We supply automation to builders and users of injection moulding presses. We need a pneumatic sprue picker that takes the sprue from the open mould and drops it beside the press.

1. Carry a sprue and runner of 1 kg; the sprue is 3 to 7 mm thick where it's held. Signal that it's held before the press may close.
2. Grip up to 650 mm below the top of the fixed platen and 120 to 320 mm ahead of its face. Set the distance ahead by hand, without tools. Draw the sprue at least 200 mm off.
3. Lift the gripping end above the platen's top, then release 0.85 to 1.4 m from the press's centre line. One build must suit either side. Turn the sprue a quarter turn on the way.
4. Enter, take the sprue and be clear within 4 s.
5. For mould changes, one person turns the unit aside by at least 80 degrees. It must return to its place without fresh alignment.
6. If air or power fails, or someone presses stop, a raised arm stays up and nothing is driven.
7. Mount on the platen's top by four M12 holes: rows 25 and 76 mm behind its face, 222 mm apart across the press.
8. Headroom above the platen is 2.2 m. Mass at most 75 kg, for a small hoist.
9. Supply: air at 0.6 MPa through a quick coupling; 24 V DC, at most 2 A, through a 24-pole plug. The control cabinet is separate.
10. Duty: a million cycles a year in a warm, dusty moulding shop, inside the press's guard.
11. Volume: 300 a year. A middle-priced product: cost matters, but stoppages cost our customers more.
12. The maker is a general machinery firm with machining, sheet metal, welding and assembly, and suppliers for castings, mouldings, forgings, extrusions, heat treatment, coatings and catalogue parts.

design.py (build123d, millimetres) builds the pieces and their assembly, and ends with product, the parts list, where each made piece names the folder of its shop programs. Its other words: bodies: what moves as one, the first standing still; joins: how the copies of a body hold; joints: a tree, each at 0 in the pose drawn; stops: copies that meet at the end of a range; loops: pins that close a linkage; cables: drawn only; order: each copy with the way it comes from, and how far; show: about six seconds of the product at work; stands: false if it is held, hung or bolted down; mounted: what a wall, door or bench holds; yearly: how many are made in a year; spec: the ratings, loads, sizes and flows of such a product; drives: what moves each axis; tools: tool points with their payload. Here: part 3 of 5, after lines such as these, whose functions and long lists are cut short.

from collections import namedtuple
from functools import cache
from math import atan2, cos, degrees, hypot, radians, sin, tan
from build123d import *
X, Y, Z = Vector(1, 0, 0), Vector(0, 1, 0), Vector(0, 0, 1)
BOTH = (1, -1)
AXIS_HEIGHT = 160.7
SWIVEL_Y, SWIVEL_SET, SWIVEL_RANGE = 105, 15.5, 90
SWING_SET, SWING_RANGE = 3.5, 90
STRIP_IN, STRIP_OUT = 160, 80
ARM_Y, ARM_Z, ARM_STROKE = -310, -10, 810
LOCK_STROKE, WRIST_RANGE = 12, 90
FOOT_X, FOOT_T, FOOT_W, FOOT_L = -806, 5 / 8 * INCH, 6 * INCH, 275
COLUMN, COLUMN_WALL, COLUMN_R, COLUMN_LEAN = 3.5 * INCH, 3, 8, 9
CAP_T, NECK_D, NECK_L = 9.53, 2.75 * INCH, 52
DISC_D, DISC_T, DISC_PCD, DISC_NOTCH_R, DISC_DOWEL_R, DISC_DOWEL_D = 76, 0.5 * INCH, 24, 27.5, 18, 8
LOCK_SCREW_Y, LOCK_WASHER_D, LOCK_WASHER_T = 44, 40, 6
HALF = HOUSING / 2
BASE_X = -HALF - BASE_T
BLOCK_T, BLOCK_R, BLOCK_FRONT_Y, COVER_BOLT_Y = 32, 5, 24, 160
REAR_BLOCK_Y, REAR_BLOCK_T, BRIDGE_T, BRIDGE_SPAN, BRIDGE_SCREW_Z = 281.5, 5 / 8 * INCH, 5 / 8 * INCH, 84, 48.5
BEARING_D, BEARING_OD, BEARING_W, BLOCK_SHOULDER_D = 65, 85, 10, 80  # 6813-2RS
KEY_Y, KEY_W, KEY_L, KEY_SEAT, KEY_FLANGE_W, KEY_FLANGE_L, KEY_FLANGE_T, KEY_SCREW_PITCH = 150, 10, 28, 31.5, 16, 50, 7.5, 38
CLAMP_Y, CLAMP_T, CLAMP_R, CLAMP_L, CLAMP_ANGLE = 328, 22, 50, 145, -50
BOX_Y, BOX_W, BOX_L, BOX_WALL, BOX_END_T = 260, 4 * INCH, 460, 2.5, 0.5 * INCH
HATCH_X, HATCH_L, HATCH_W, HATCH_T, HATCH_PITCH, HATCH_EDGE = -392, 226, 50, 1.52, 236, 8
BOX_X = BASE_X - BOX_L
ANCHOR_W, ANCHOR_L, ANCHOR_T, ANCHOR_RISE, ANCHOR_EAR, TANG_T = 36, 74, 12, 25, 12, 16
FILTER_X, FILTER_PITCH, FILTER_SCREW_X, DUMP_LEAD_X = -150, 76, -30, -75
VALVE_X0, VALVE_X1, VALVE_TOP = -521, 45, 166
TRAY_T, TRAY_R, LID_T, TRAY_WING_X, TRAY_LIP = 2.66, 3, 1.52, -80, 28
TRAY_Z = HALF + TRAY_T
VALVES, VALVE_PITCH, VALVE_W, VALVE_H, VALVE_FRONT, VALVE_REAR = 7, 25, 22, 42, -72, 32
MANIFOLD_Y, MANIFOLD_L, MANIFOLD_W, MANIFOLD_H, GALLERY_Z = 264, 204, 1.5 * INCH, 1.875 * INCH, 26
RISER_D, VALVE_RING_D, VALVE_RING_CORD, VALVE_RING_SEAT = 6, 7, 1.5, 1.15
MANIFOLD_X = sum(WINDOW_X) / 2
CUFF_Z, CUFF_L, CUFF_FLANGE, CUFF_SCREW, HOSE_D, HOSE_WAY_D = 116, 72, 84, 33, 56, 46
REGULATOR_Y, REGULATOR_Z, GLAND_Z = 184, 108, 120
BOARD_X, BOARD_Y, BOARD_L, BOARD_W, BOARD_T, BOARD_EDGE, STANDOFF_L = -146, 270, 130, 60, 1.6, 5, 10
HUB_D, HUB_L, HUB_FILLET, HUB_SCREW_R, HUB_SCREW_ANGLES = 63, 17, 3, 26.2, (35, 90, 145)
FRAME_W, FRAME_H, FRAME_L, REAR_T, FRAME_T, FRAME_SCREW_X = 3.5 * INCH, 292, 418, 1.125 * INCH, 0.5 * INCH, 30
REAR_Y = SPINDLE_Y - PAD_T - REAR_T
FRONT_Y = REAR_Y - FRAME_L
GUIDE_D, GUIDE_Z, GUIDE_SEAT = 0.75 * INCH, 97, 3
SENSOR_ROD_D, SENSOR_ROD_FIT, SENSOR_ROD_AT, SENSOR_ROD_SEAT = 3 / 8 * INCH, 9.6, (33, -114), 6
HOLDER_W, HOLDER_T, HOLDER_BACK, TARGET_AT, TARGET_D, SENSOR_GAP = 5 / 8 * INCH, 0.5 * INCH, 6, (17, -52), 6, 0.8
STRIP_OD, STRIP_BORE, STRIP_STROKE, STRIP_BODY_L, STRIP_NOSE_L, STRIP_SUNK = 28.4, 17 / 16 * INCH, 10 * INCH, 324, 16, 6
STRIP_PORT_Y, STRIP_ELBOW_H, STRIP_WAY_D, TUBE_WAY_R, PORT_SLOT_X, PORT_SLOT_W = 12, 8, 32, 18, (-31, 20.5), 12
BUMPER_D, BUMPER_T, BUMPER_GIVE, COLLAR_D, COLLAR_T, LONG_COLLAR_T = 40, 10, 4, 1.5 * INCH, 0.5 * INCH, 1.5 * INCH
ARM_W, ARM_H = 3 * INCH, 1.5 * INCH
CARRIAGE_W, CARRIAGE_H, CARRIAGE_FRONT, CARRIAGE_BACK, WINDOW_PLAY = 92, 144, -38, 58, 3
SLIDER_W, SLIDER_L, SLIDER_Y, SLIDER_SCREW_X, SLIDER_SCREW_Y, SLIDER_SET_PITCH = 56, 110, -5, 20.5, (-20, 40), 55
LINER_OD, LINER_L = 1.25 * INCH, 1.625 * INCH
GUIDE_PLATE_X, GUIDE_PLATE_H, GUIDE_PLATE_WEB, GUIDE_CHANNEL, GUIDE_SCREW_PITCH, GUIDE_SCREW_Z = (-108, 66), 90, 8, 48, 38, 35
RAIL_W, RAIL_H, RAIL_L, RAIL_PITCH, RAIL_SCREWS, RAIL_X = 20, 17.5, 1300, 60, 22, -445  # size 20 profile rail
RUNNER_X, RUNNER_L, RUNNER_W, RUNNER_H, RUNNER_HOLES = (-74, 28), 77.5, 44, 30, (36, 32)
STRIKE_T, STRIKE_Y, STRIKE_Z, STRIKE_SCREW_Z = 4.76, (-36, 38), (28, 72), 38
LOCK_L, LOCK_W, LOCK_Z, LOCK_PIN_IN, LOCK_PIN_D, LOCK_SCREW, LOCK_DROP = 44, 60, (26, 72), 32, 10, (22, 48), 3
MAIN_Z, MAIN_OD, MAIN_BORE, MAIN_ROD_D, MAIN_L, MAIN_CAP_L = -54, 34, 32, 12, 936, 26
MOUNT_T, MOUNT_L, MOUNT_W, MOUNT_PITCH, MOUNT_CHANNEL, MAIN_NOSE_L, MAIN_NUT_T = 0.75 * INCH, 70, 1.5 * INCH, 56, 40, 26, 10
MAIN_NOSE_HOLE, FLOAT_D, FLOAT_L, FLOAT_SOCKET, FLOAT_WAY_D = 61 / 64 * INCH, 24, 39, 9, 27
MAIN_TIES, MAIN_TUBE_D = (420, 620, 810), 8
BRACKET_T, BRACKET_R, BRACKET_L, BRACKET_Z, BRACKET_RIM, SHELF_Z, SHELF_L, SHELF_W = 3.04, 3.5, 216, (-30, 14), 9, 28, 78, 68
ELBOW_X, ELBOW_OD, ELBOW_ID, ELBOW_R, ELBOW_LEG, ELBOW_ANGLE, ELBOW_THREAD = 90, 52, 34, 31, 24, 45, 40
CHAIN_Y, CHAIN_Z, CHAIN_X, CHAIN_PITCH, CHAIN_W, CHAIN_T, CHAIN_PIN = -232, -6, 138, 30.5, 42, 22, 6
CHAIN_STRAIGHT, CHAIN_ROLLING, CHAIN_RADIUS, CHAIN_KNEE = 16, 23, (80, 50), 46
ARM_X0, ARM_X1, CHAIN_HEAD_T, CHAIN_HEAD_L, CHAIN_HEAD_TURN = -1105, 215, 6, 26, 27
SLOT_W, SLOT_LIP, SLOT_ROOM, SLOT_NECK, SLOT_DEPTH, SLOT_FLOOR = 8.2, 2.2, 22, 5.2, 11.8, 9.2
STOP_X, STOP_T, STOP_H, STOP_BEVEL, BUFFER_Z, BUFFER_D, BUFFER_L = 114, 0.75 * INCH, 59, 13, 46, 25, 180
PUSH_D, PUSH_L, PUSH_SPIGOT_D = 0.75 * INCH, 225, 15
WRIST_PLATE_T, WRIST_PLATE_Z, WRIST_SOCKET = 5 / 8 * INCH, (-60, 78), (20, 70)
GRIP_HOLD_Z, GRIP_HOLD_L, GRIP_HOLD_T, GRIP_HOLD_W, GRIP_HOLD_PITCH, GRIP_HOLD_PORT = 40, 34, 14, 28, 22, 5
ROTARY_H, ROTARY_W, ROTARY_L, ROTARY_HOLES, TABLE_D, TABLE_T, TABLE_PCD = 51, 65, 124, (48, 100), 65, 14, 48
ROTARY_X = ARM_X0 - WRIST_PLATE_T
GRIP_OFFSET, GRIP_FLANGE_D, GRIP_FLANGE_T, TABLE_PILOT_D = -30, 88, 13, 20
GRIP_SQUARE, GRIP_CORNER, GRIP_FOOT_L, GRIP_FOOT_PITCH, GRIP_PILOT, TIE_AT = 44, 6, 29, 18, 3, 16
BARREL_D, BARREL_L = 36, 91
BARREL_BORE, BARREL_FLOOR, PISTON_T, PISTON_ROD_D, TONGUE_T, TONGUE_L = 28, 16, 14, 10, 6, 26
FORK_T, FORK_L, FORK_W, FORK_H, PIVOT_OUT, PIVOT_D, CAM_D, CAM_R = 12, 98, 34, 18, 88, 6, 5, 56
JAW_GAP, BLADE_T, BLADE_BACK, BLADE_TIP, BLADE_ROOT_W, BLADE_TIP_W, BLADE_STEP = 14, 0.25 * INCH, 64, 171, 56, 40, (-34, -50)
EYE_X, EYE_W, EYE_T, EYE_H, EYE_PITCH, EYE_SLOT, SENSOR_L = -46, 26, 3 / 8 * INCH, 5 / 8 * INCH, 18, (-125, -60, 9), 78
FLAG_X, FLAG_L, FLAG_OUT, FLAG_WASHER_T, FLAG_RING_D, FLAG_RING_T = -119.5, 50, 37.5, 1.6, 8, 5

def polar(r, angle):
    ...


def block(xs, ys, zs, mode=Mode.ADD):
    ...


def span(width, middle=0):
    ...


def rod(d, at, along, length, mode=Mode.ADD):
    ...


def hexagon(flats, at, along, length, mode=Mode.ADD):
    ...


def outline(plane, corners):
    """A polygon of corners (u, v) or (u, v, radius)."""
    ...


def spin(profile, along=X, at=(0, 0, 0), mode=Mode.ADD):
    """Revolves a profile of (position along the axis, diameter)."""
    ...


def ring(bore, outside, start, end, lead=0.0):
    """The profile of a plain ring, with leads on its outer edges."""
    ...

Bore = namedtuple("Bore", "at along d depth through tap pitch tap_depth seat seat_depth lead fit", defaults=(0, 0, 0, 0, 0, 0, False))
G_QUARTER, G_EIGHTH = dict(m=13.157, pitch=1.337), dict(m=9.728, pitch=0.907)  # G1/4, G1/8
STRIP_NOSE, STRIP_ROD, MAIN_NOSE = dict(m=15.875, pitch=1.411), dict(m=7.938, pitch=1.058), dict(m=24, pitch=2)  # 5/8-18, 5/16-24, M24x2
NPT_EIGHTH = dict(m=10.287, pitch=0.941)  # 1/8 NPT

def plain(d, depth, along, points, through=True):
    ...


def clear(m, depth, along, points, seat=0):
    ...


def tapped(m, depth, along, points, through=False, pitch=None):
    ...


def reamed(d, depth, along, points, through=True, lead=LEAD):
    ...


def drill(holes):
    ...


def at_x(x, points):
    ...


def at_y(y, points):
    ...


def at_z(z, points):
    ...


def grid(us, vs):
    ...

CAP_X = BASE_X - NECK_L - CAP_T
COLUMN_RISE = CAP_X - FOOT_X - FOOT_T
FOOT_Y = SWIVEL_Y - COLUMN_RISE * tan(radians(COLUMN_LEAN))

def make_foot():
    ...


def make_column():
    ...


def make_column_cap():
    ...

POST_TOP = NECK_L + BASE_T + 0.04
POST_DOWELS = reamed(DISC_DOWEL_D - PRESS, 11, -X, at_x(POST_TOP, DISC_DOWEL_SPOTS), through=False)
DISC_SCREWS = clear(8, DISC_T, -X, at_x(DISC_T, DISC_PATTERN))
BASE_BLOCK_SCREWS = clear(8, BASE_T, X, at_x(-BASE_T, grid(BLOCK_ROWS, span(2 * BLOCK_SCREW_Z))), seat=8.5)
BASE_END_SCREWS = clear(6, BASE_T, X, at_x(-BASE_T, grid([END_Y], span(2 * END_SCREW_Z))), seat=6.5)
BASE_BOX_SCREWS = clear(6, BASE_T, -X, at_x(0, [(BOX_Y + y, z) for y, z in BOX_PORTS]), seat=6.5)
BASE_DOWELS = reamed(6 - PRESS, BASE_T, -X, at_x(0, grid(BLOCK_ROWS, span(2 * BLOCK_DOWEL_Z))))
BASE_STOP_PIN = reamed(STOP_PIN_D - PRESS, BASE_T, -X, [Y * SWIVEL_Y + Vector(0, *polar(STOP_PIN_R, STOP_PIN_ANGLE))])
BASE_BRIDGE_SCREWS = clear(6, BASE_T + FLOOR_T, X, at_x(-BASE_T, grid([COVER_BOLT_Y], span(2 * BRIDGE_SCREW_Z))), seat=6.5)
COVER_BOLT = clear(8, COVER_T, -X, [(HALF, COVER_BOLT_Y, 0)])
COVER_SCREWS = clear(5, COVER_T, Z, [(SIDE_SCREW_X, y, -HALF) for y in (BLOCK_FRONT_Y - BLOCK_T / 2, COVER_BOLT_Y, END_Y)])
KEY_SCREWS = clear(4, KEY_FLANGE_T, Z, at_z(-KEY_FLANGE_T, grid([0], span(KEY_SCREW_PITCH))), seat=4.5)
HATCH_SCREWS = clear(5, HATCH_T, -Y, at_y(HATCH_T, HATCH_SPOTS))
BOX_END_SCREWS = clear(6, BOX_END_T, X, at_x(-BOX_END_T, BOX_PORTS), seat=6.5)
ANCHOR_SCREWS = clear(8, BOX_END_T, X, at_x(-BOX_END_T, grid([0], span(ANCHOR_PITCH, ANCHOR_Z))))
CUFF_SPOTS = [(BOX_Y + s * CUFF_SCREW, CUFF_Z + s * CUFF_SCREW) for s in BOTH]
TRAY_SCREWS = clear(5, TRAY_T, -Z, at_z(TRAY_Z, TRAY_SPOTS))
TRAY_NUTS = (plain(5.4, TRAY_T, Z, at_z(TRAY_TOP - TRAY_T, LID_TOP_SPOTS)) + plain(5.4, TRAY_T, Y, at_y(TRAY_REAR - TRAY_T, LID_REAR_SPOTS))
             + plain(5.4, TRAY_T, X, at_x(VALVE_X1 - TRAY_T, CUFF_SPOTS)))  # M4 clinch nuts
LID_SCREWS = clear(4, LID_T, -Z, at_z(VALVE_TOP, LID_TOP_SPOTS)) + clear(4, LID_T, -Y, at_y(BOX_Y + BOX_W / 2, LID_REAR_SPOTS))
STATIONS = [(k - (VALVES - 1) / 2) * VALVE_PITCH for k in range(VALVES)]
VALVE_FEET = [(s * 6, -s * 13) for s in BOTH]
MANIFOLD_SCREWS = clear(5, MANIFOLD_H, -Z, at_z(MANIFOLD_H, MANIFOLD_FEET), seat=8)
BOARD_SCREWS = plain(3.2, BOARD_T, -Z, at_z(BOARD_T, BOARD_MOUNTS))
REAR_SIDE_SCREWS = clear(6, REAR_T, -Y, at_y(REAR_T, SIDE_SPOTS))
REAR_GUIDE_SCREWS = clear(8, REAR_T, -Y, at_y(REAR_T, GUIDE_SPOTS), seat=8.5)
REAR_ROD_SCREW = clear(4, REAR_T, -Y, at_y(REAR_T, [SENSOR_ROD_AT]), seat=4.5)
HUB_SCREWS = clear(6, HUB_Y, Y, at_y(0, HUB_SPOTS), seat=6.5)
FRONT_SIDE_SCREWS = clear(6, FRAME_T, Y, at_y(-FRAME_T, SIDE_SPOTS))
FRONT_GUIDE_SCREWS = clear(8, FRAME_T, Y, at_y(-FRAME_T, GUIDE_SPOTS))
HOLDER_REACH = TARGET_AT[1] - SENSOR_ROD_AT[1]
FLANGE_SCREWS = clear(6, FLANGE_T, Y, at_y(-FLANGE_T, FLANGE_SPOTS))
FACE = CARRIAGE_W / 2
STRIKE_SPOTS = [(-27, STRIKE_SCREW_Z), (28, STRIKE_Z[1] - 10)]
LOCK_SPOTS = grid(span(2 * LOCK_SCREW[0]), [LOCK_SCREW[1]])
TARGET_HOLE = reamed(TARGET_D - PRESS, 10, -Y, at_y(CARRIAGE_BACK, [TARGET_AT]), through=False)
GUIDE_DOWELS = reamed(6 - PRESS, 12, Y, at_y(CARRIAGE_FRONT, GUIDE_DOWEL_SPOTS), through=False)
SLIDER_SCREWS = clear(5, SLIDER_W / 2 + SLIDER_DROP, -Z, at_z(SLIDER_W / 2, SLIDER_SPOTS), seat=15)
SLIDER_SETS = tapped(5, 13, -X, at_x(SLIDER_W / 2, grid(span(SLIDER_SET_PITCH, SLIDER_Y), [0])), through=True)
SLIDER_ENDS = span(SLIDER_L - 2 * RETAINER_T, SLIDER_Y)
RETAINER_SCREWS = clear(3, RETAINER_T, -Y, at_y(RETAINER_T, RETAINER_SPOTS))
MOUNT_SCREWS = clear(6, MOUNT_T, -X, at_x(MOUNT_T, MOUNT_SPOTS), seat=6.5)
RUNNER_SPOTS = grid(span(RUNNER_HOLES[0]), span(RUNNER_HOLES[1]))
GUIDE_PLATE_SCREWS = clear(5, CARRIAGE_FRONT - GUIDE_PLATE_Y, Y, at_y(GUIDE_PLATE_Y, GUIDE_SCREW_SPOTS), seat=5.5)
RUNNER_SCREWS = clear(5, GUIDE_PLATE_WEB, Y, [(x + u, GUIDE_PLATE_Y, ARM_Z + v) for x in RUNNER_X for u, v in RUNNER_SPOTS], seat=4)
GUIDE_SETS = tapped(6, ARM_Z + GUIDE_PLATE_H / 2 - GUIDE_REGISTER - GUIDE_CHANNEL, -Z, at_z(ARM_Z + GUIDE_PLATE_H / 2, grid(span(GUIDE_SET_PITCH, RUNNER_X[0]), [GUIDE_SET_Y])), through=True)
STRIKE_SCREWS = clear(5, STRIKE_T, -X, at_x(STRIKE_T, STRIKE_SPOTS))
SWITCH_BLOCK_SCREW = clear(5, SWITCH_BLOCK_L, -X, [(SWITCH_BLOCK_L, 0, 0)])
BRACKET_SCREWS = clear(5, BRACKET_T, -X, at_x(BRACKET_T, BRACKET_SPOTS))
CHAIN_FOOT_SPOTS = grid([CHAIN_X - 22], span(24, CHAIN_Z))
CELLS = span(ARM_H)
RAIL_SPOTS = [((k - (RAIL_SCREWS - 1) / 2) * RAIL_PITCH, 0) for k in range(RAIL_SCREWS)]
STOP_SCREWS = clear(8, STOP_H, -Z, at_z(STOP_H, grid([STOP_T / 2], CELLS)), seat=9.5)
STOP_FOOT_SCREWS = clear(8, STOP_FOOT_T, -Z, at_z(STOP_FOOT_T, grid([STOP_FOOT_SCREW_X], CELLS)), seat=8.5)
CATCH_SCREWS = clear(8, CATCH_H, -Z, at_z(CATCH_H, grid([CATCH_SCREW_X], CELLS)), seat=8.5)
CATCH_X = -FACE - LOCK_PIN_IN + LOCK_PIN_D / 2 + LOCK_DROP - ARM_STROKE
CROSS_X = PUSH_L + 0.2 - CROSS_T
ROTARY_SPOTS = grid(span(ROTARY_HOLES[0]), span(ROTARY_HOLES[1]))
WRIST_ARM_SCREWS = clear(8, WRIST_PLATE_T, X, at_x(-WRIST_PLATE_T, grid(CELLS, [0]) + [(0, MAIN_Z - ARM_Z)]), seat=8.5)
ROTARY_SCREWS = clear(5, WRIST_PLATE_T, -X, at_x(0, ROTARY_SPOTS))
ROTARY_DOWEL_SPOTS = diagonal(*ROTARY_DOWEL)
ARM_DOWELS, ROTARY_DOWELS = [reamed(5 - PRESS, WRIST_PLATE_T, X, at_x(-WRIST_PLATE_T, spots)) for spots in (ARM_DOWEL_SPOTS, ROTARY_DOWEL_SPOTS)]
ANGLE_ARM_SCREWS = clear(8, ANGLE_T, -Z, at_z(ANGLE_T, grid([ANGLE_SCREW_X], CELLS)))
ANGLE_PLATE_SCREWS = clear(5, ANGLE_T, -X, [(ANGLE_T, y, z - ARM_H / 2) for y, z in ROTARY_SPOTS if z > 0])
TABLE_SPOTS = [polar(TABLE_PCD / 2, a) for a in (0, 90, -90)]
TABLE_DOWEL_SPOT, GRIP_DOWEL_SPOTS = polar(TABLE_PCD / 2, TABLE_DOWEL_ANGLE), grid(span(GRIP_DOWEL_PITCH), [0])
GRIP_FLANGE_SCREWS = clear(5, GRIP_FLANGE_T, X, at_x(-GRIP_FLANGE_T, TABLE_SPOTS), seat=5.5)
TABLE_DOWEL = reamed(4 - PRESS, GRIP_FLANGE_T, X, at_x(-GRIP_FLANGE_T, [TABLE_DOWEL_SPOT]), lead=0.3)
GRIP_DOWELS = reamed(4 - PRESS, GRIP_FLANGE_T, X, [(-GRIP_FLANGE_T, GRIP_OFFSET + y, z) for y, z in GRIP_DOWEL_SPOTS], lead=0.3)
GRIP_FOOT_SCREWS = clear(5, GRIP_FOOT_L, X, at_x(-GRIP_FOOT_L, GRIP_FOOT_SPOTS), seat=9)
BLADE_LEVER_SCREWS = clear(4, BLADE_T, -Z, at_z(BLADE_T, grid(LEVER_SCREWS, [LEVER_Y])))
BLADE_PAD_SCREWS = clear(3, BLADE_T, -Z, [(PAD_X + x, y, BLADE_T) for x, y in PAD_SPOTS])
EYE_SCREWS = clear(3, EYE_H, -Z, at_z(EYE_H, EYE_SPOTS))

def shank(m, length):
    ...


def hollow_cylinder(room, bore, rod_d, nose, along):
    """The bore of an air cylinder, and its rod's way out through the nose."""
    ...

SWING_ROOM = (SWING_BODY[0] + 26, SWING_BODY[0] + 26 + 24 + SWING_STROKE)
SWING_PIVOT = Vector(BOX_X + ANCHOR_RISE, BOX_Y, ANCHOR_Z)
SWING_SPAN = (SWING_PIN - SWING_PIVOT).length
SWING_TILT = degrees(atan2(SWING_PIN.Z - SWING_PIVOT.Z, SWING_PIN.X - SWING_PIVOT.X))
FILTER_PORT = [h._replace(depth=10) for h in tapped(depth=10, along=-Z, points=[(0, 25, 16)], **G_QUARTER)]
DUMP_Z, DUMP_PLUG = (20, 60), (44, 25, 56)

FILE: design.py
def make_dump_valve():
    middle = sum(DUMP_Z) / 2
    with BuildPart() as valve:
        block(span(36), (5, 45), DUMP_Z)
        spin([(4, 0), (4, 20), (0, 20), *shank(G_QUARTER["m"], 8)], Z, FILTER_PORT[0].at)  # nipple
        rod(15, (0, 25, DUMP_Z[1]), Z, 12)
        block((18, 58), span(22, 25), span(22, middle))  # coil and keyed plug
        block(span(16, DUMP_PLUG[0]), span(16, 25), (middle, DUMP_PLUG[2]))
        rod(16, (0, 45, middle), Y, 26)  # silencer
    return valve.part


FILTER_SCREWS = clear(5, 3, -Y, at_y(3, grid([FILTER_SCREW_X], span(FILTER_PITCH))))
VALVE_SCREWS = clear(3, VALVE_H, -Z, at_z(VALVE_H, VALVE_FEET), seat=13)
VALVE_OUTLETS, OUTLET_L = (-46, -30), 6
UNUSED_OUTLETS = ((5, 1), (6, 0), (6, 1))  # valve, port
THROTTLE_Z = (12, 30)
THROTTLE_PORTS = [h._replace(depth=8) for h in tapped(depth=8, along=Y, points=at_y(VALVE_FRONT, grid([0], THROTTLE_Z)), **G_EIGHTH)]


@cache
def make_solenoid_valve():
    with BuildPart() as valve:
        block(span(VALVE_W), (VALVE_FRONT, VALVE_REAR), (0, VALVE_H))
        chamfer(valve.edges().filter_by(Axis.Y).group_by(Axis.Z)[-1], 1.5)
        for y in (VALVE_FRONT + 12, 20):
            block(span(VALVE_W), span(1, y), (VALVE_H - 2, VALVE_H), Mode.SUBTRACT)
        block(span(14), (VALVE_REAR - 10, VALVE_REAR), (VALVE_H, VALVE_H + 8))  # keyed plug
        for y in VALVE_OUTLETS:
            rod(14, (0, y, 0), -Z, OUTLET_L)
            rod(MAIN_TUBE_D, (0, y, -OUTLET_L), Z, 16, Mode.SUBTRACT)
        drill(VALVE_SCREWS + THROTTLE_PORTS + plain(RISER_D, 3, Z, [(0, 0, 0)], through=False))
    return valve.part


@cache
def make_blanking_plug():
    with BuildPart() as plug:
        spin([(4, 0), (4, 11), (0, 11), *shank(MAIN_TUBE_D, 15)], Z)
    return plug.part


@cache
def make_throttle():
    with BuildPart() as throttle:
        spin([(22, 0), (22, 8), (17, 8), (17, 4), (12, 4), (12, 11), (0, 11), *shank(G_EIGHTH["m"], 6)], Z)
        hexagon(13, (0, 0, 0), Z, 5)
    return throttle.part


@cache
def make_fixed_throttle():
    with BuildPart() as fixed:
        spin([(12, 0), (12, 11), (0, 11), *shank(G_EIGHTH["m"], 6)], Z)
        hexagon(13, (0, 0, 0), Z, 5)
    return fixed.part


def make_inlet_elbow():
    with BuildPart() as elbow:
        spin([(22, 0), (22, 16), (0, 16), *shank(G_QUARTER["m"], 9)], Z)
        rod(15, (0, 0, 14), Y, 24)
    return elbow.part


def make_gallery_plug():
    with BuildPart() as plug:
        spin([(3, 0), (3, 17), (0, 17), *shank(G_QUARTER["m"], 9)], Z)
        hexagon(6, (0, 0, 3), -Z, 6, Mode.SUBTRACT)
    return plug.part


def make_grip_regulator():
    with BuildPart() as regulator:
        block((-42, 0), span(40), span(40))
        spin([(0, 0), (0, 30), (14, 30), (14, 22), (24, 22), (24, 25), (43, 24), (45, 20), (45, 0)])
        spin([(20, 0), (20, 12), (28, 12), (28, 36), (50, 38), (50, 33), (49, 33), (49, 0)], Z, (-22, 0, 0))  # gauge
        rod(9, (-42, 8, 15), -X, 10)
        rod(G_QUARTER["m"], (-42, 0, -4), X, 10, Mode.SUBTRACT)
    return regulator.part


def make_quick_exhaust():
    with BuildPart() as valve:
        spin([(82, 0), (82, 13), (60, 15), (60, 18), (0, 18), *shank(G_QUARTER["m"], 8)], Z)
        hexagon(24, (0, 0, 6), Z, 34)
        hexagon(19, (0, 0, 48), Z, 10)
    return valve.part


def make_cable_gland():
    with BuildPart() as gland:
        spin([(-11, 0), (-11, 25), (0, 25), (0, 29), (24, 27), (30, 19), (30, 0)], Z)
        for z, high in ((0, 5), (10, 11)):
            hexagon(30, (0, 0, z), Z, high)
        rod(14.2, (0, 0, -11), Z, 41, Mode.SUBTRACT)
    return gland.part


PLUG = (62, 90, 44)


def make_control_plug():
    with BuildPart() as plug:
        block((0, PLUG[0]), span(PLUG[1]), (0, PLUG[2]))
        chamfer(plug.edges().filter_by(Axis.Z).group_by(Axis.X)[0], 14)
        fillet(plug.edges().filter_by(Axis.X), 4)
        block((PLUG[0] - 12, PLUG[0]), span(PLUG[1] - 8), span(PLUG[2] - 8, PLUG[2] / 2), Mode.SUBTRACT)
        hexagon(30, (0, 0, PLUG[2] / 2), -X, 12)
        rod(24, (0, 0, PLUG[2] / 2), -X, 26)
        for y in span(PLUG[1] - 30):
            rod(6, (PLUG[0] - 8, y, PLUG[2]), Z, 4)
    return plug.part


COUPLING_D = 20


def make_air_coupling():
    with BuildPart() as coupling:
        spin([(0, 0), (0, 15), (8, 15), (8, COUPLING_D), (26, COUPLING_D), (26, 12), (34, 12), (35, 9.5), (38, 9.5), (39, 12), (41, 12), (42, 10), (47, 10), (47, 0)])
        rod(7.2, (47, 0, 0), -X, 20, Mode.SUBTRACT)
    return coupling.part


CUFF_SCREWS = clear(4, 4, -X, at_x(4, [(y - BOX_Y, z - CUFF_Z) for y, z in CUFF_SPOTS]))
CLIP_W = 12


def make_hose_cuff():
    with BuildPart() as cuff:
        block((0, 4), span(CUFF_FLANGE), (TRAY_Z + 1 - CUFF_Z, CUFF_FLANGE / 2 + 2))
        spin(ring(0, 66, 4, 8)[:-1] + [(CUFF_L - 20, HOSE_D + 1), (CUFF_L - 20, HOSE_D), (CUFF_L, HOSE_D), (CUFF_L, 0)])
        drill(CUFF_SCREWS + plain(HOSE_WAY_D, CUFF_L, X, [(0, 0, 0)]))
    return cuff.part


@cache
def make_hose_clip():
    with BuildPart() as clip:
        spin(ring(HOSE_D, HOSE_D + 3, -CLIP_W, 0))
        rod(9, (-CLIP_W / 2, -12, HOSE_D / 2 + 5), Y, 24)
        hexagon(7, (-CLIP_W / 2, 12, HOSE_D / 2 + 5), Y, 6)
    return clip.part


def make_hose_elbow():
    with BuildPart() as elbow:
        with BuildSketch():
            Circle(ELBOW_OD / 2)
            Circle(ELBOW_ID / 2, mode=Mode.SUBTRACT)
        revolve(axis=Axis((ELBOW_R, 0, 0), Y), revolution_arc=90)
        spin(ring(ELBOW_ID, ELBOW_THREAD, -10, 0), Z)
        spin([(0, ELBOW_ID), (0, ELBOW_OD), (4, HOSE_D), (ELBOW_LEG, HOSE_D), (ELBOW_LEG, ELBOW_ID)], X, (ELBOW_R, 0, ELBOW_R))
    return elbow.part


STRIP_ROOM = (22, 22 + 22 + STRIP_STROKE)
STRIP_PORTS = [h._replace(depth=6) for at, way in (((-STRIP_OD / 2, STRIP_PORT_Y, 0), X), ((0, STRIP_BODY_L, 0), -Y)) for h in tapped(depth=6, along=way, points=[at], **NPT_EIGHTH)]
STRIP_TIP = ARM_Y + CARRIAGE_BACK - 14 - REAR_Y + STRIP_SUNK


def make_strip_cylinder():
    with BuildPart() as barrel:
        spin([(-STRIP_NOSE_L, 0), (-STRIP_NOSE_L, STRIP_NOSE["m"]), (0, STRIP_NOSE["m"]), (0, STRIP_OD), (STRIP_BODY_L, STRIP_OD), (STRIP_BODY_L, 0)], Y)
        drill(STRIP_PORTS)
        hollow_cylinder(STRIP_ROOM, STRIP_BORE, STRIP_ROD["m"], -STRIP_NOSE_L, Y)
    return barrel.part


def make_strip_elbow():
    with BuildPart() as elbow:
        spin([(STRIP_ELBOW_H + 5, 0), (STRIP_ELBOW_H + 5, NPT_EIGHTH["m"]), *shank(NPT_EIGHTH["m"], 5)[1:]], -X)
        rod(9, (-STRIP_ELBOW_H, 0, 0), -Y, 13)
    return elbow.part


def make_strip_fitting():
    with BuildPart() as fitting:
        spin([(12, 0), (12, 9), (0, 9), *shank(NPT_EIGHTH["m"], 5)], Z)
        hexagon(11, (0, 0, 0), Z, 6)
    return fitting.part


def make_strip_rod():
    piston = STRIP_ROOM[0] + (STRIP_STROKE + STRIP_OUT - STRIP_IN) / 2
    with BuildPart() as part:
        spin([(STRIP_TIP, 0), (STRIP_TIP, STRIP_ROD["m"]), (piston, STRIP_ROD["m"]), (piston, STRIP_BORE - 0.1), (piston + 22, STRIP_BORE - 0.1), (piston + 22, 0)], Y)
    return part.part


def collar_screws(length):
    return [Bore(Vector(14, length / 2, 18), -Z, 6.4, 18, True, seat=10.4, seat_depth=14)]


def collar_taps(length):
    return tapped(6, 16, -Z, [(14, length / 2, 0)], through=True)


@cache
def make_shaft_collar(length):
    with BuildPart() as collar:
        spin(ring(GUIDE_D, COLLAR_D, 0, length, 1), Y)
        block((0, COLLAR_D), (0, length), span(1.2), Mode.SUBTRACT)
        drill(collar_screws(length) + collar_taps(length))
    return collar.part


@cache
def make_barrel_sensor(length):
    with BuildPart() as sensor:
        spin([(0, 0), (0, 8), (length - 4, 8), (length - 3, 6), (length, 5), (length, 0)], Z)
    return sensor.part


def rail_section(play):
    w, h = RAIL_W / 2 + play, RAIL_H + play
    side = [(0, w), (-7 + play, w), (-9.5 + play, w - 2), (-11 - play, w - 2), (-13.5 - play, w), (1 - h, w), (-h, w - 1)]
    return side + [(y, -z) for y, z in side[::-1]]


RAIL_HOLES = clear(5, RAIL_H, Y, at_y(-RAIL_H, RAIL_SPOTS), seat=8.5)


def make_rail():
    with BuildPart() as rail:
        extrude(outline(Plane.YZ.offset(-RAIL_L / 2), rail_section(0)), RAIL_L, dir=X)
        drill(RAIL_HOLES)
    return rail.part


RUNNER_TAPS = [h._replace(depth=7.5) for h in tapped(5, 7.5, Y, at_y(-RUNNER_H, RUNNER_SPOTS))]


@cache
def make_guide_block():
    with BuildPart() as runner:
        block(span(RUNNER_L - 27), (-RUNNER_H, -4.6), span(RUNNER_W))
        block(span(RUNNER_L), (1 - RUNNER_H, -4.6), span(RUNNER_W - 1))
        extrude(outline(Plane.YZ.offset(-RUNNER_L / 2), rail_section(0.04)), RUNNER_L, dir=X, mode=Mode.SUBTRACT)
        drill(RUNNER_TAPS)
    return runner.part


MAIN_PISTON_T, MAIN_SPARE = 26, 5
MAIN_ROOM = (48, 48 + MAIN_PISTON_T + ARM_STROKE + 2 * MAIN_SPARE)
MAIN_REED_X = MAIN_ROOM[1] - MAIN_SPARE - MAIN_PISTON_T / 2
MAIN_PORT_X = (16, MAIN_L - MAIN_CAP_L / 2)
MAIN_PORT = [h._replace(depth=8) for h in tapped(depth=8, along=-Y, points=[(MAIN_PORT_X[0], MAIN_OD / 2, 0)], **G_EIGHTH)]
MAIN_TIP = ARM_X0 + PUSH_L + FLOAT_L - FLOAT_SOCKET - FACE - MOUNT_T


def make_main_cylinder():
    with BuildPart() as barrel:
        spin([(-MAIN_NOSE_L, 0), (-MAIN_NOSE_L, MAIN_NOSE["m"]), (0, MAIN_NOSE["m"]), (0, MAIN_OD), (MAIN_L - MAIN_CAP_L - 14, MAIN_OD), (MAIN_L - MAIN_CAP_L - 13, MAIN_OD - 1), (MAIN_L - MAIN_CAP_L, MAIN_OD - 1), (MAIN_L - MAIN_CAP_L, MAIN_BORE - 1), (MAIN_L - MAIN_CAP_L - 13, MAIN_BORE - 1), (MAIN_L - MAIN_CAP_L - 13, 0)])
        drill(MAIN_PORT)
        hollow_cylinder(MAIN_ROOM, MAIN_BORE, MAIN_ROD_D, -MAIN_NOSE_L, X)
    return barrel.part


def make_main_cylinder_cap():
    with BuildPart() as cap:
        spin(ring(0, MAIN_OD + 1, MAIN_L - MAIN_CAP_L, MAIN_L, 2))
        rod(MAIN_BORE - 1, (MAIN_L - MAIN_CAP_L, 0, 0), -X, 13)
        rod(10, (MAIN_PORT_X[1], 0, 0), Y, 38)
        rod(16, (MAIN_PORT_X[1] - 20, 38, 0), X, 28)  # swivel elbow
    return cap.part


HOLD_T, HOLD_INLETS, HOLD_OUTLET = 16, ((2, -17), (12, -31)), (26, 8, -17)


def make_arm_holding_valve():
    with BuildPart() as valve:
        block((-10, 20), (0, HOLD_T), (-40, 10))
        spin([(0, 0), *shank(G_EIGHTH["m"], 6)], Y)  # banjo bolt
        hexagon(14, (0, HOLD_T, 0), Y, 5)
        for x, z in HOLD_INLETS:
            rod(13, (x, HOLD_T, z), Y, 6)
        rod(13, HOLD_OUTLET, -X, 6)
    return valve.part


def make_floating_joint():
    with BuildPart() as link:
        spin([(-15, 0), (-15, 10), (9, 10), (9, FLOAT_D), (FLOAT_L - 12, FLOAT_D), (FLOAT_L - 12, 0)])
        hexagon(17, (FLOAT_L - 12, 0, 0), X, 12)
        rod(10, (FLOAT_L, 0, 0), -X, FLOAT_SOCKET + 2, Mode.SUBTRACT)
    return link.part


def make_main_rod():
    piston = MAIN_ROOM[0] + MAIN_SPARE
    with BuildPart() as part:
        spin([(MAIN_TIP, 0), (MAIN_TIP, 10), (MAIN_TIP + 23, 10), (MAIN_TIP + 23, MAIN_ROD_D), (piston, MAIN_ROD_D), (piston, MAIN_BORE - 0.1), (piston + MAIN_PISTON_T, MAIN_BORE - 0.1), (piston + MAIN_PISTON_T, 0)])
        for s in BOTH:  # spanner flats
            block(span(8, MAIN_TIP + 30), (s * 5, s * MAIN_ROD_D), span(MAIN_ROD_D), Mode.SUBTRACT)
    return part.part


TIE_LOOP = (MAIN_OD + MAIN_TUBE_D) / 2 + 0.6


@cache
def make_cable_tie():
    with BuildPart() as tie:
        rod(MAIN_OD + 2, (-2, 0, 0), X, 4)
        rod(MAIN_TUBE_D + 2.6, (-2, TIE_LOOP, 0), X, 4)
        rod(MAIN_OD, (-2, 0, 0), X, 4, Mode.SUBTRACT)
        rod(MAIN_TUBE_D + 0.6, (-2, TIE_LOOP, 0), X, 4, Mode.SUBTRACT)
    return tie.part


LOCK_SCREWS = clear(6, LOCK_L, X, at_x(-LOCK_L, LOCK_SPOTS), seat=6.5)
LOCK_PORT_Z = sum(LOCK_Z) / 2


def make_lock_cylinder():
    with BuildPart() as lock:
        block((-LOCK_L, 0), span(LOCK_W), LOCK_Z)
        rod(28, (-LOCK_L, 0, LOCK_PORT_Z), X, 3, Mode.SUBTRACT)
        drill(LOCK_SCREWS)
        spin([(LOCK_Z[0], 0), (LOCK_Z[0], LOCK_PIN_D + 0.06), (LOCK_Z[0] + 14, LOCK_PIN_D + 0.06), (LOCK_Z[0] + 14, 16), (LOCK_Z[0] + 20 + LOCK_STROKE, 16), (LOCK_Z[0] + 20 + LOCK_STROKE, 0)], Z, (-LOCK_PIN_IN, 0, 0), Mode.SUBTRACT)
    return lock.part


def make_lock_port():
    with BuildPart() as port:
        spin([(3, 0), (3, 28), (-1, 28), (-2, 26), (-2, 10), (-9, 10), (-9, 0)])
    return port.part


def make_lock_pin():
    tip, piston = LOCK_Z[0] - 1 - LOCK_STROKE, LOCK_Z[0] + 14
    with BuildPart() as pin:
        spin([(tip, 0), (tip, LOCK_PIN_D - 2), (tip + 1, LOCK_PIN_D), (piston, LOCK_PIN_D), (piston, 15.9), (piston + 6, 15.9), (piston + 6, 0)], Z)
    return pin.part


def chain_plates(x0, x1, z0, z1, eye):
    """Both side plates of a link's half, round about the joint at eye."""
    for s in BOTH:
        block((x0, x1), span(CHAIN_T), (s * z0, s * z1))
        rod(CHAIN_T, (eye, 0, s * z0), Z * s, z1 - z0)


CHAIN_OUT, CHAIN_IN = (CHAIN_W / 2 - 2, CHAIN_W / 2), (CHAIN_W / 2 - 4.2, CHAIN_W / 2 - 2.2)

@cache
def make_chain_link():
    middle = CHAIN_PITCH / 2
    with BuildPart() as link:
        chain_plates(0, middle + 3, *CHAIN_OUT, 0)
        chain_plates(middle - 3, CHAIN_PITCH, *CHAIN_IN, CHAIN_PITCH)
        for s in BOTH:
            block(span(6, middle), span(CHAIN_T), (s * CHAIN_IN[1], s * CHAIN_OUT[0]))
            rod(CHAIN_PIN, (CHAIN_PITCH, 0, s * CHAIN_IN[1]), Z * s, 2.2)
        rod(CHAIN_PIN + 0.2, (0, 0, -CHAIN_W / 2), Z, CHAIN_W, Mode.SUBTRACT)
        block((3, CHAIN_PITCH - 1), (CHAIN_T / 2 - 2, CHAIN_T / 2), span(2 * CHAIN_IN[0] - 0.4))  # back
        block(span(6, middle), (CHAIN_T / 2 - 2, CHAIN_T / 2), span(2 * CHAIN_IN[0]))
        block(span(12, middle + 1), (-CHAIN_T / 2, 2 - CHAIN_T / 2), span(2 * CHAIN_IN[0]))  # crossbar
    return link.part


CHAIN_FOOT_SCREWS = clear(4, 4.5, Y, [(x - CHAIN_X, CHAIN_T / 2 - 4, z - CHAIN_Z) for x, z in CHAIN_FOOT_SPOTS])


def make_chain_foot():
    with BuildPart() as foot:
        chain_plates(-14, 0, *CHAIN_IN, 0)
        for s in BOTH:
            rod(CHAIN_PIN, (0, 0, s * CHAIN_IN[1]), Z * s, 2.2)
        block((-29, -12), (CHAIN_T / 2 - 4, CHAIN_T / 2 + 0.5), span(2 * CHAIN_IN[1]))
        drill(CHAIN_FOOT_SCREWS)
    return foot.part


CHAIN_HEAD_SCREWS = clear(8, CHAIN_HEAD_T, -X, at_x(CHAIN_HEAD_T, grid(CELLS, [ARM_Z - CHAIN_Z])))


def make_chain_head():
    """Its side plates lean the way that the chain's bow comes in, so the last joint never bends backward."""
    with BuildPart() as head:
        with Locations(Pos(CHAIN_HEAD_L, 0, 0) * Rot(0, 0, -CHAIN_HEAD_TURN)):
            chain_plates(-2 * CHAIN_HEAD_L, 0, *CHAIN_OUT, 0)
        split(bisect_by=Plane.YZ)
        block((0, CHAIN_HEAD_T), span(ARM_W), (ARM_Z - CHAIN_Z - ARM_H / 2, CHAIN_W / 2))
        rod(CHAIN_PIN + 0.2, (CHAIN_HEAD_L, 0, -CHAIN_W / 2), Z, CHAIN_W, Mode.SUBTRACT)
        block((0, CHAIN_HEAD_T), span(14), span(28), Mode.SUBTRACT)
        drill(CHAIN_HEAD_SCREWS)
    return head.part


ROTARY_TAPS = [h._replace(depth=12) for h in tapped(5, 12, -X, at_x(0, ROTARY_SPOTS))]
ROTARY_PORT_X = -ROTARY_H / 2 + 12


def make_rotary_body():
    with BuildPart() as body:
        block((-ROTARY_H, 0), span(ROTARY_W), span(ROTARY_L))
        chamfer(body.edges().filter_by(Axis.Z), 2)
        for s in BOTH:
            for x in (-14, -34):  # switch grooves
                block(span(5, x), (s * (ROTARY_W / 2 - 4), s * ROTARY_W / 2), span(ROTARY_L - 16), Mode.SUBTRACT)
            rod(9, (ROTARY_PORT_X, s * 14, -ROTARY_L / 2), -Z, 8)  # push-in ports
            rod(9, (-ROTARY_H + 15, s * 18, -ROTARY_L / 2), -Z, 18)  # stop screws
            hexagon(13, (-ROTARY_H + 15, s * 18, -ROTARY_L / 2), -Z, 5)
        drill(plain(7, 2, -Z, at_z(ROTARY_L / 2, grid(span(ROTARY_H - 16, -ROTARY_H / 2), span(ROTARY_W - 16))), through=False) + ROTARY_TAPS
              + reamed(5, 8, -X, at_x(0, ROTARY_DOWEL_SPOTS), through=False))
        spin([(-ROTARY_H, 0), (-ROTARY_H, 30.1), (-24, 30.1), (-24, 40.1), (-13.9, 40.1), (-13.9, 0)], mode=Mode.SUBTRACT)
    return body.part


TABLE_TAPS = [h._replace(depth=10) for h in tapped(5, 10, X, at_x(-ROTARY_H - TABLE_T, TABLE_SPOTS))]


def make_rotary_table():
    face = -ROTARY_H - TABLE_T
    with BuildPart() as table:
        spin([(face + 4, 0), (face + 4, TABLE_PILOT_D), (face, TABLE_PILOT_D), (face, TABLE_D - 2), (face + 1, TABLE_D), (-ROTARY_H - 1, TABLE_D), (-ROTARY_H - 1, 30), (-23.95, 30), (-23.95, 40), (-13.95, 40), (-13.95, 0)])
        drill(TABLE_TAPS + reamed(4, 6, X, at_x(face, [TABLE_DOWEL_SPOT]), through=False, lead=0.3))
    return table.part


WRIST_SOCKET_L = 38


def make_wrist_socket():
    with BuildPart() as socket:
        spin([(WRIST_SOCKET_L, 0), (WRIST_SOCKET_L, 6), (28, 9), (16, 9), (16, 10), (6, 10), (6, 8), (-WRIST_PLATE_T - 4, 8), (-WRIST_PLATE_T - 4, 0)], Z)
        hexagon(11, (0, 0, 0), Z, 4)
    return socket.part


GRIP_HOLD_SCREWS = clear(3, GRIP_HOLD_T, -Y, at_y(GRIP_HOLD_T, grid([0], span(GRIP_HOLD_PITCH))))
GRIP_HOLD_END = GRIP_HOLD_L / 2 + 3


def make_grip_holding_valve():
    with BuildPart() as valve:
        block(span(GRIP_HOLD_L), (0, GRIP_HOLD_T), span(GRIP_HOLD_W))
        for s in BOTH:  # push-in ports at both ends
            rod(8, (-GRIP_HOLD_END, GRIP_HOLD_T / 2, s * GRIP_HOLD_PORT), X, 2 * GRIP_HOLD_END)
        rod(5, (0, GRIP_HOLD_T, 0), Y, 2)  # hand release
        drill(GRIP_HOLD_SCREWS)
    return valve.part


@cache
def make_push_fitting():
    with BuildPart() as fitting:
        spin([(16, 0), (16, 8), (0, 8), *shank(5, 4.5)], Z)
        hexagon(8, (0, 0, 0), Z, 5)
    return fitting.part


TIE_L = 115


def make_tie_rod():
    with BuildPart() as tie:
        rod(4, (0, 0, 0), -Z, TIE_L)
    return tie.part


@cache
def make_o_ring(bore, cord):
    with BuildPart() as seal:
        Torus((bore + cord) / 2, cord / 2)
    return seal.part


# ================================================================ the chain's lie
ROLL_START = (CHAIN_X + CHAIN_STRAIGHT * CHAIN_PITCH, CHAIN_Y)


def chain_joints(knees):
    """The rolling links' joints and headings, from the knee at each joint."""
    points, headings = [ROLL_START], []
    for knee in knees:
        headings.append((headings[-1] if headings else 0) - knee)
        points.append(tuple(a + b for a, b in zip(points[-1], polar(CHAIN_PITCH, headings[-1]))))
    return points, headings


def chain_knees(lift):
    """Straight, one even bow, straight: the bow tightens as the arm rises, and lies where the last link meets the arm."""
    radius = CHAIN_RADIUS[0] + (CHAIN_RADIUS[1] - CHAIN_RADIUS[0]) * lift / ARM_STROKE

    def knees(start, bow):
        length = radius * radians(bow)
        return [degrees(max(0, min((k + 0.5) * CHAIN_PITCH, start + length) - max((k - 0.5) * CHAIN_PITCH, start)) / radius) for k in range(CHAIN_ROLLING)]

    def miss(start, bow):
        x, y = chain_joints(knees(start, bow))[0][-1]
        return complex(x - ARM_X1 - CHAIN_HEAD_L - lift, y - ARM_Y)

    start, bow = 20 + 0.55 * lift, 190
    for _ in range(30):
        now = miss(start, bow)
        a, b = (miss(start + 0.01, bow) - now) / 0.01, (miss(start, bow + 0.01) - now) / 0.01
        cross = (a.conjugate() * b).imag
        start, bow = start - (now.conjugate() * b).imag / cross, bow - (a.conjugate() * now).imag / cross
    return knees(start, bow)


KNEES = chain_knees(0)
CHAIN_POINTS, CHAIN_HEADINGS = chain_joints(KNEES)

# ================================================================ where things stand
HEAD = Pos(0, 0, AXIS_HEIGHT)
PEDESTAL = HEAD * Pos(0, SWIVEL_Y, 0) * Rot(-SWIVEL_SET, 0, 0) * Pos(0, -SWIVEL_Y, 0)
SWING = HEAD * Rot(0, -SWING_SET, 0)
CARRIAGE = SWING * Pos(0, ARM_Y, 0)
ARM = CARRIAGE * Pos(0, 0, ARM_Z)
TO_X, TO_Y, FROM_X, FROM_Y = Rot(0, 90, 0), Rot(-90, 0, 0), Rot(0, -90, 0), Rot(90, 0, 0)  # turn a piece's z to +x, +y, -x, -y
OVER = Rot(180, 0, 0)

BASE_AT = HEAD * Pos(-HALF, 0, 0)
DISC_AT = PEDESTAL * Pos(BASE_X - NECK_L + POST_TOP, SWIVEL_Y, 0)
BEARINGS_AT = [HEAD * Pos(0, y, 0) * TO_Y for y in (BLOCK_FRONT_Y - BEARING_W, REAR_BLOCK_Y)]
BOX_END_AT = HEAD * Pos(BOX_X, BOX_Y, 0)
SWING_CYLINDER_AT = HEAD * Pos(SWING_PIVOT) * Rot(0, -SWING_TILT, 0)
ROD_END_AT, KEY_AT = SWING_CYLINDER_AT * Pos(SWING_SPAN, 0, 0), SWING * Pos(0, KEY_Y, -KEY_SEAT)
SWING_REEDS = (SWING_ROOM[0] + 14, SWING_ROOM[1] - 14)
CLAMP_AT = SWING * Pos(0, CLAMP_Y, 0) * Rot(0, -CLAMP_ANGLE, 0)
FILTER_AT, HATCH_AT = [HEAD * Pos(x, BOX_Y + BOX_W / 2, 0) for x in (FILTER_X, HATCH_X)]
MANIFOLD_AT = HEAD * Pos(MANIFOLD_X, MANIFOLD_Y, TRAY_Z)
VALVES_AT = [MANIFOLD_AT * Pos(x, 0, MANIFOLD_H) for x in STATIONS]
BOARD_AT = HEAD * Pos(BOARD_X, BOARD_Y, HALF + STANDOFF_L)
REGULATOR_AT = HEAD * Pos(VALVE_X1 - TRAY_T, REGULATOR_Y, REGULATOR_Z)
CUFF_AT = HEAD * Pos(VALVE_X1, BOX_Y, CUFF_Z)
GLAND_AT = HEAD * Pos(VALVE_X0, BOX_Y, GLAND_Z) * FROM_X
PLUG_AT, COUPLING_AT = Pos(-352, -62, 0) * Rot(0, 0, 35), Pos(-320, 755, COUPLING_D / 2) * Rot(0, 0, 45)
REAR_AT, FRONT_AT = SWING * Pos(0, REAR_Y, 0), SWING * Pos(0, FRONT_Y, 0)
FRAME_MIDDLE, STRIP_AT = REAR_Y - FRAME_L / 2, REAR_AT * Pos(0, -STRIP_SUNK, 0)
STOP_IN_Y, STOP_OUT_Y = ARM_Y + SLIDER_Y + SLIDER_L / 2 + STRIP_IN, ARM_Y + SLIDER_Y - SLIDER_L / 2 - STRIP_OUT
COLLARS_AT = [SWING * Pos(0, y, -GUIDE_Z) * Rot(0, -90, 0) for y in (STOP_IN_Y + BUMPER_T, STOP_OUT_Y - BUMPER_T - COLLAR_T)]
LONG_COLLAR_AT = SWING * Pos(0, STOP_IN_Y + BUMPER_GIVE, GUIDE_Z) * Rot(0, 90, 0)  # ends the stroke if the bumper gives way
HOLDER_AT = SWING * Pos(SENSOR_ROD_AT[0], ARM_Y + CARRIAGE_BACK + STRIP_IN + HOLDER_BACK, SENSOR_ROD_AT[1])
STRIP_EYE_X, STRIP_EYE_L = TARGET_AT[0] + TARGET_D / 2 + SENSOR_GAP - SENSOR_ROD_AT[0], 30  # the carriage's steel pin slides past its face
STRIP_EYE_AT = HOLDER_AT * Pos(0, HOLDER_T / 2, HOLDER_REACH) * TO_X
SLIDERS_AT = [CARRIAGE * Pos(0, 0, GUIDE_Z), CARRIAGE * Pos(0, 0, -GUIDE_Z) * Rot(0, 180, 0)]
RETAINERS_AT = [[place * Pos(0, y, 0) * Rot(0, 0, turn) for y, turn in zip(SLIDER_ENDS[::-1], (0, 180))] for place in SLIDERS_AT]
FACE_AT, LOCK_AT = CARRIAGE * Pos(FACE, 0, 0), CARRIAGE * Pos(-FACE, 0, 0)
MAIN_AT, SWITCH_BLOCK_AT = FACE_AT * Pos(MOUNT_T, 0, MAIN_Z), FACE_AT * Pos(STRIKE_T, *STRIKE_SPOTS[1])
ARM_VALVE_AT = MAIN_AT * Pos(MAIN_PORT[0].at)
ELBOW_AT = SWING * Pos(ELBOW_X, CHAIN_Y, SHELF_Z + BRACKET_T) * Rot(0, 0, ELBOW_ANGLE)
CHAIN_FOOT_AT, CHAIN_HEAD_AT = SWING * Pos(CHAIN_X, CHAIN_Y, CHAIN_Z), SWING * Pos(ARM_X1, ARM_Y, CHAIN_Z)
LINKS_AT = [SWING * Pos(*p, CHAIN_Z) * Rot(0, 0, heading) for p, heading in zip(CHAIN_POINTS, CHAIN_HEADINGS)]
RAIL_AT = ARM * Pos(RAIL_X, -ARM_W / 2, 0)
STOP_AT, CATCH_AT = ARM * Pos(STOP_X, 0, ARM_H / 2), ARM * Pos(CATCH_X, 0, ARM_H / 2)
PUSH_AT = CARRIAGE * Pos(ARM_X0, 0, MAIN_Z)
CROSS_AT, FLOAT_AT = PUSH_AT * Pos(CROSS_X, 0, 0), PUSH_AT * Pos(PUSH_L, 0, 0)
BUFFER_AT = FACE_AT * Pos(STRIKE_T, 0, BUFFER_Z)
WRIST_PLATE_AT, ROTARY_AT = ARM * Pos(ARM_X0, 0, 0), ARM * Pos(ROTARY_X, 0, 0)
ANGLE_AT, SOCKET_AT = WRIST_PLATE_AT * Pos(0, 0, ARM_H / 2), ROTARY_AT * Pos(0, *WRIST_SOCKET) * FROM_X
GRIP_HOLD_AT = WRIST_PLATE_AT * Pos(-WRIST_PLATE_T / 2, ARM_W / 2, GRIP_HOLD_Z)
GRIP_FLANGE_AT = ROTARY_AT * Pos(-ROTARY_H - TABLE_T, 0, 0)
GRIP_FOOT_AT = GRIP_FLANGE_AT * Pos(-GRIP_FLANGE_T, GRIP_OFFSET, 0)
BARREL_AT = GRIP_FOOT_AT * Pos(GRIP_PILOT - GRIP_FOOT_L, 0, 0)
PISTON_AT, FORK_AT = BARREL_AT * Pos(-BARREL_FLOOR, 0, 0), BARREL_AT * Pos(-BARREL_L, 0, 0)
JAWS_AT = [FORK_AT * Pos(-PIVOT_OUT, 0, 0) * turn for turn in (Location(), OVER)]
BLADES_AT = [jaw * Pos(0, 0, JAW_GAP) for jaw in JAWS_AT]
EYE_AT = BLADES_AT[0] * Pos(EYE_X, 0, BLADE_T)
# A steel ring on a brass screw in the lower blade stands before the sensor only while the jaws hold a sprue of 1 to 8 mm. Open jaws leave it short,
# empty ones carry it just past (two nuts set it so), and a broken lead gives no signal either: the press is released on "sprue held" alone
FLAG_AT = BLADES_AT[1] * Pos(FLAG_X, 0, 0)

FASTENERS = {}


def copies(piece, count, first=1):
    return [f"{piece}-{k}" for k in range(first, first + count)]


def fasten(piece, places):
    """Notes the places of some more screws, pins or nuts of one size, and gives their names."""
    there = FASTENERS.setdefault(piece, [])
    there += places
    return copies(piece, len(places), len(there) - len(places) + 1)


def seats(place, holes, sunk=0.0):
    return [place * Plane(h.at + h.along * (h.seat_depth + sunk), z_dir=-h.along).location for h in holes]


def caps(m, length, place, holes):
    return fasten(f"Cap screw M{m}x{length}", seats(place, holes))


def buttons(m, length, place, holes):
    return fasten(f"Button screw M{m}x{length}", seats(place, holes))


def far_end(hole):
    return hole._replace(at=hole.at + hole.along * hole.depth, along=-hole.along)


def diamond_pin(size, place, hole, sunk, datum):
    """Its lands stand across the line to the round dowel or pilot at the datum, so it takes up the error in their distance."""
    return fasten(f"Diamond pin {size}", [place * Plane(hole.at + hole.along * sunk, x_dir=hole.at - datum, z_dir=-hole.along).location])


def pin_pair(size, place, holes, sunk):
    first, second = holes
    return fasten(f"Dowel {size}", seats(place, [first], sunk)) + diamond_pin(size, place, second, sunk, first.at)


# Screws and cylinder noses go in with medium thread locker, and pipe threads with their sealing rings
disc_screws, post_dowels = caps(8, 25, DISC_AT, DISC_SCREWS), fasten(f"Hard dowel {DISC_DOWEL_D}x20", seats(DISC_AT * Pos(-POST_TOP, 0, 0), POST_DOWELS, 10))
swivel_screw = fasten("Cap screw M16x45", [HEAD * Pos(BASE_X - LOCK_WASHER_T, LOCK_SCREW_Y, 0) * FROM_X])
base_dowels = pin_pair("6x20", BASE_AT, BASE_DOWELS[:2], 11) + pin_pair("6x20", BASE_AT, BASE_DOWELS[2:], 11)
stop_pin = fasten("Hard dowel 10x30", seats(BASE_AT, BASE_STOP_PIN, 18.5))
block_screws = caps(8, 25, BASE_AT, BASE_BLOCK_SCREWS)
end_screws, bridge_screws = caps(6, 25, BASE_AT, BASE_END_SCREWS), caps(6, 40, BASE_AT, BASE_BRIDGE_SCREWS)
box_screws = caps(6, 25, BASE_AT, BASE_BOX_SCREWS)
box_end_screws = caps(6, 20, BOX_END_AT, BOX_END_SCREWS)
anchor_screws = caps(8, 25, BOX_END_AT, ANCHOR_SCREWS)
anchor_pin = fasten("Hard dowel 12x36", [HEAD * Pos(SWING_PIVOT) * Pos(0, -ANCHOR_W / 2, 0) * TO_Y])
hub_screws, hub_dowel = caps(6, 16, REAR_AT, HUB_SCREWS), fasten("Dowel 6x20", [REAR_AT * Pos(HUB_SCREW_R, 0.5, 0) * TO_Y])
crank_screw = fasten("Cap screw M12x35", [ROD_END_AT * Pos(0, TANG_T / 2, 0) * TO_Y])
key_screws = caps(4, 8, KEY_AT, KEY_SCREWS)
cover_bolt, cover_screws = caps(8, 10, HEAD, COVER_BOLT), buttons(5, 10, HEAD, COVER_SCREWS)
filter_screws, hatch_screws = caps(5, 10, FILTER_AT, FILTER_SCREWS), buttons(5, 10, HATCH_AT, HATCH_SCREWS)
tray_screws = caps(5, 10, HEAD, TRAY_SCREWS)
tray_nuts = fasten("Clinch nut M4", seats(HEAD, TRAY_NUTS))
manifold_screws = caps(5, 50, MANIFOLD_AT, MANIFOLD_SCREWS)
valve_screws = [name for place in VALVES_AT for name in caps(3, 35, place, VALVE_SCREWS)]
board_screws = buttons(3, 8, BOARD_AT, BOARD_SCREWS)
cuff_screws, lid_screws = buttons(4, 10, CUFF_AT, CUFF_SCREWS), buttons(4, 8, HEAD, LID_SCREWS)
flange_screws, rod_screw = caps(6, 25, REAR_AT, FLANGE_SCREWS), caps(4, 25, REAR_AT, REAR_ROD_SCREW)
rear_guide_screws, rear_side_screws = caps(8, 30, REAR_AT, REAR_GUIDE_SCREWS), caps(6, 40, REAR_AT, REAR_SIDE_SCREWS)
front_guide_screws, front_side_screws = caps(8, 25, FRONT_AT, FRONT_GUIDE_SCREWS), buttons(6, 25, FRONT_AT, FRONT_SIDE_SCREWS)
stop_collar_screws = [name for place in COLLARS_AT for name in caps(6, 14, place, collar_screws(COLLAR_T))]
long_collar_screw = caps(6, 14, LONG_COLLAR_AT, collar_screws(LONG_COLLAR_T))
holder_screw = fasten("Set screw M4x8", [HOLDER_AT * Pos(0, HOLDER_T / 2, -SENSOR_ROD_D / 2 - 8) * OVER])
slider_screws = [caps(5, 50, place, SLIDER_SCREWS) for place in SLIDERS_AT]
slider_sets = [fasten("Button screw M5x16", seats(place, SLIDER_SETS, SLIDER_W / 2 - LINER_OD / 2 - 16)) for place in SLIDERS_AT]
retainer_screws = [[name for place in places for name in buttons(3, 6, place, RETAINER_SCREWS)] for places in RETAINERS_AT]
guide_dowels = pin_pair("6x20", CARRIAGE, GUIDE_DOWELS, 11)
guide_sets = fasten("Set screw M6x20", seats(CARRIAGE, GUIDE_SETS, GUIDE_PLATE_H / 2 - RUNNER_W / 2 - 20))
mount_screws, switch_screw = caps(6, 25, FACE_AT, MOUNT_SCREWS), caps(5, 40, SWITCH_BLOCK_AT, SWITCH_BLOCK_SCREW)
guide_plate_screws, runner_screws = caps(5, 45, CARRIAGE, GUIDE_PLATE_SCREWS), caps(5, 10, CARRIAGE, RUNNER_SCREWS)
strike_screws, bracket_screws = buttons(5, 12, FACE_AT, STRIKE_SCREWS[:1]), buttons(5, 12, FACE_AT, BRACKET_SCREWS)
lock_screws, target_pin = caps(6, 50, LOCK_AT, LOCK_SCREWS), fasten("Dowel 6x30", seats(CARRIAGE, TARGET_HOLE, 9))
chain_foot_screws, chain_head_screws = buttons(4, 14, CHAIN_FOOT_AT, CHAIN_FOOT_SCREWS), buttons(8, 20, CHAIN_HEAD_AT, CHAIN_HEAD_SCREWS)
rail_screws = caps(5, 20, RAIL_AT, RAIL_HOLES)
stop_screws, catch_screws = caps(8, 60, STOP_AT, STOP_SCREWS) + caps(8, 14, STOP_AT, STOP_FOOT_SCREWS), caps(8, 14, CATCH_AT, CATCH_SCREWS)
stop_nuts, catch_nuts, angle_nuts = [fasten("Slot nut M8", [place * Pos(h.at.X, h.at.Y, -SLOT_LIP) for h in holes])
                                     for place, holes in ((STOP_AT, STOP_SCREWS + STOP_FOOT_SCREWS), (CATCH_AT, CATCH_SCREWS), (ANGLE_AT, ANGLE_ARM_SCREWS))]
wrist_screws, angle_screws = caps(8, 25, WRIST_PLATE_AT, WRIST_ARM_SCREWS), caps(8, 14, ANGLE_AT, ANGLE_ARM_SCREWS)
rotary_screws = caps(5, 25, WRIST_PLATE_AT, [h for h in ROTARY_SCREWS if h.at.Z < 0]) + caps(5, 30, ANGLE_AT, ANGLE_PLATE_SCREWS)
arm_dowels = pin_pair("5x20", WRIST_PLATE_AT, [far_end(h) for h in ARM_DOWELS], 11)
rotary_dowels = pin_pair("5x20", WRIST_PLATE_AT, ROTARY_DOWELS, 13)
flange_dowels = diamond_pin("4x12", GRIP_FLANGE_AT, far_end(TABLE_DOWEL[0]), 7, Vector()) + pin_pair("4x12", GRIP_FLANGE_AT, GRIP_DOWELS, 7)
grip_flange_screws, grip_foot_screws = caps(5, 16, GRIP_FLANGE_AT, GRIP_FLANGE_SCREWS), caps(5, 30, GRIP_FOOT_AT, GRIP_FOOT_SCREWS)
pivot_pin = fasten("Hard dowel 6x32", [JAWS_AT[0] * Pos(0, -16, 0) * TO_Y])
cam_pin = fasten("Hard dowel 5x32", [JAWS_AT[0] * Pos(CAM_R, -16, 0) * TO_Y])
blade_screws = [buttons(4, 14, place, BLADE_LEVER_SCREWS) for place in BLADES_AT]
pad_screws = [caps(3, 10, place, BLADE_PAD_SCREWS) for place in BLADES_AT]
eye_screws, flag = caps(3, 20, EYE_AT, EYE_SCREWS), fasten(f"Brass screw M4x{FLAG_L}", [FLAG_AT * Pos(0, 0, -FLAG_OUT) * OVER])
grip_hold_screws = caps(3, 20, GRIP_HOLD_AT, GRIP_HOLD_SCREWS)

if __name__ == "__main__":
    assembly = Compound(children=[
        PEDESTAL * Pos(FOOT_X, FOOT_Y, 0) * make_foot(),  # Foot-1
        PEDESTAL * Pos(CAP_X - COLUMN_RISE / 2, (FOOT_Y + SWIVEL_Y) / 2, 0) * Rot(0, 0, COLUMN_LEAN) * make_column(),  # Column-1
        PEDESTAL * Pos(CAP_X, SWIVEL_Y, 0) * make_column_cap(),  # Column cap-1
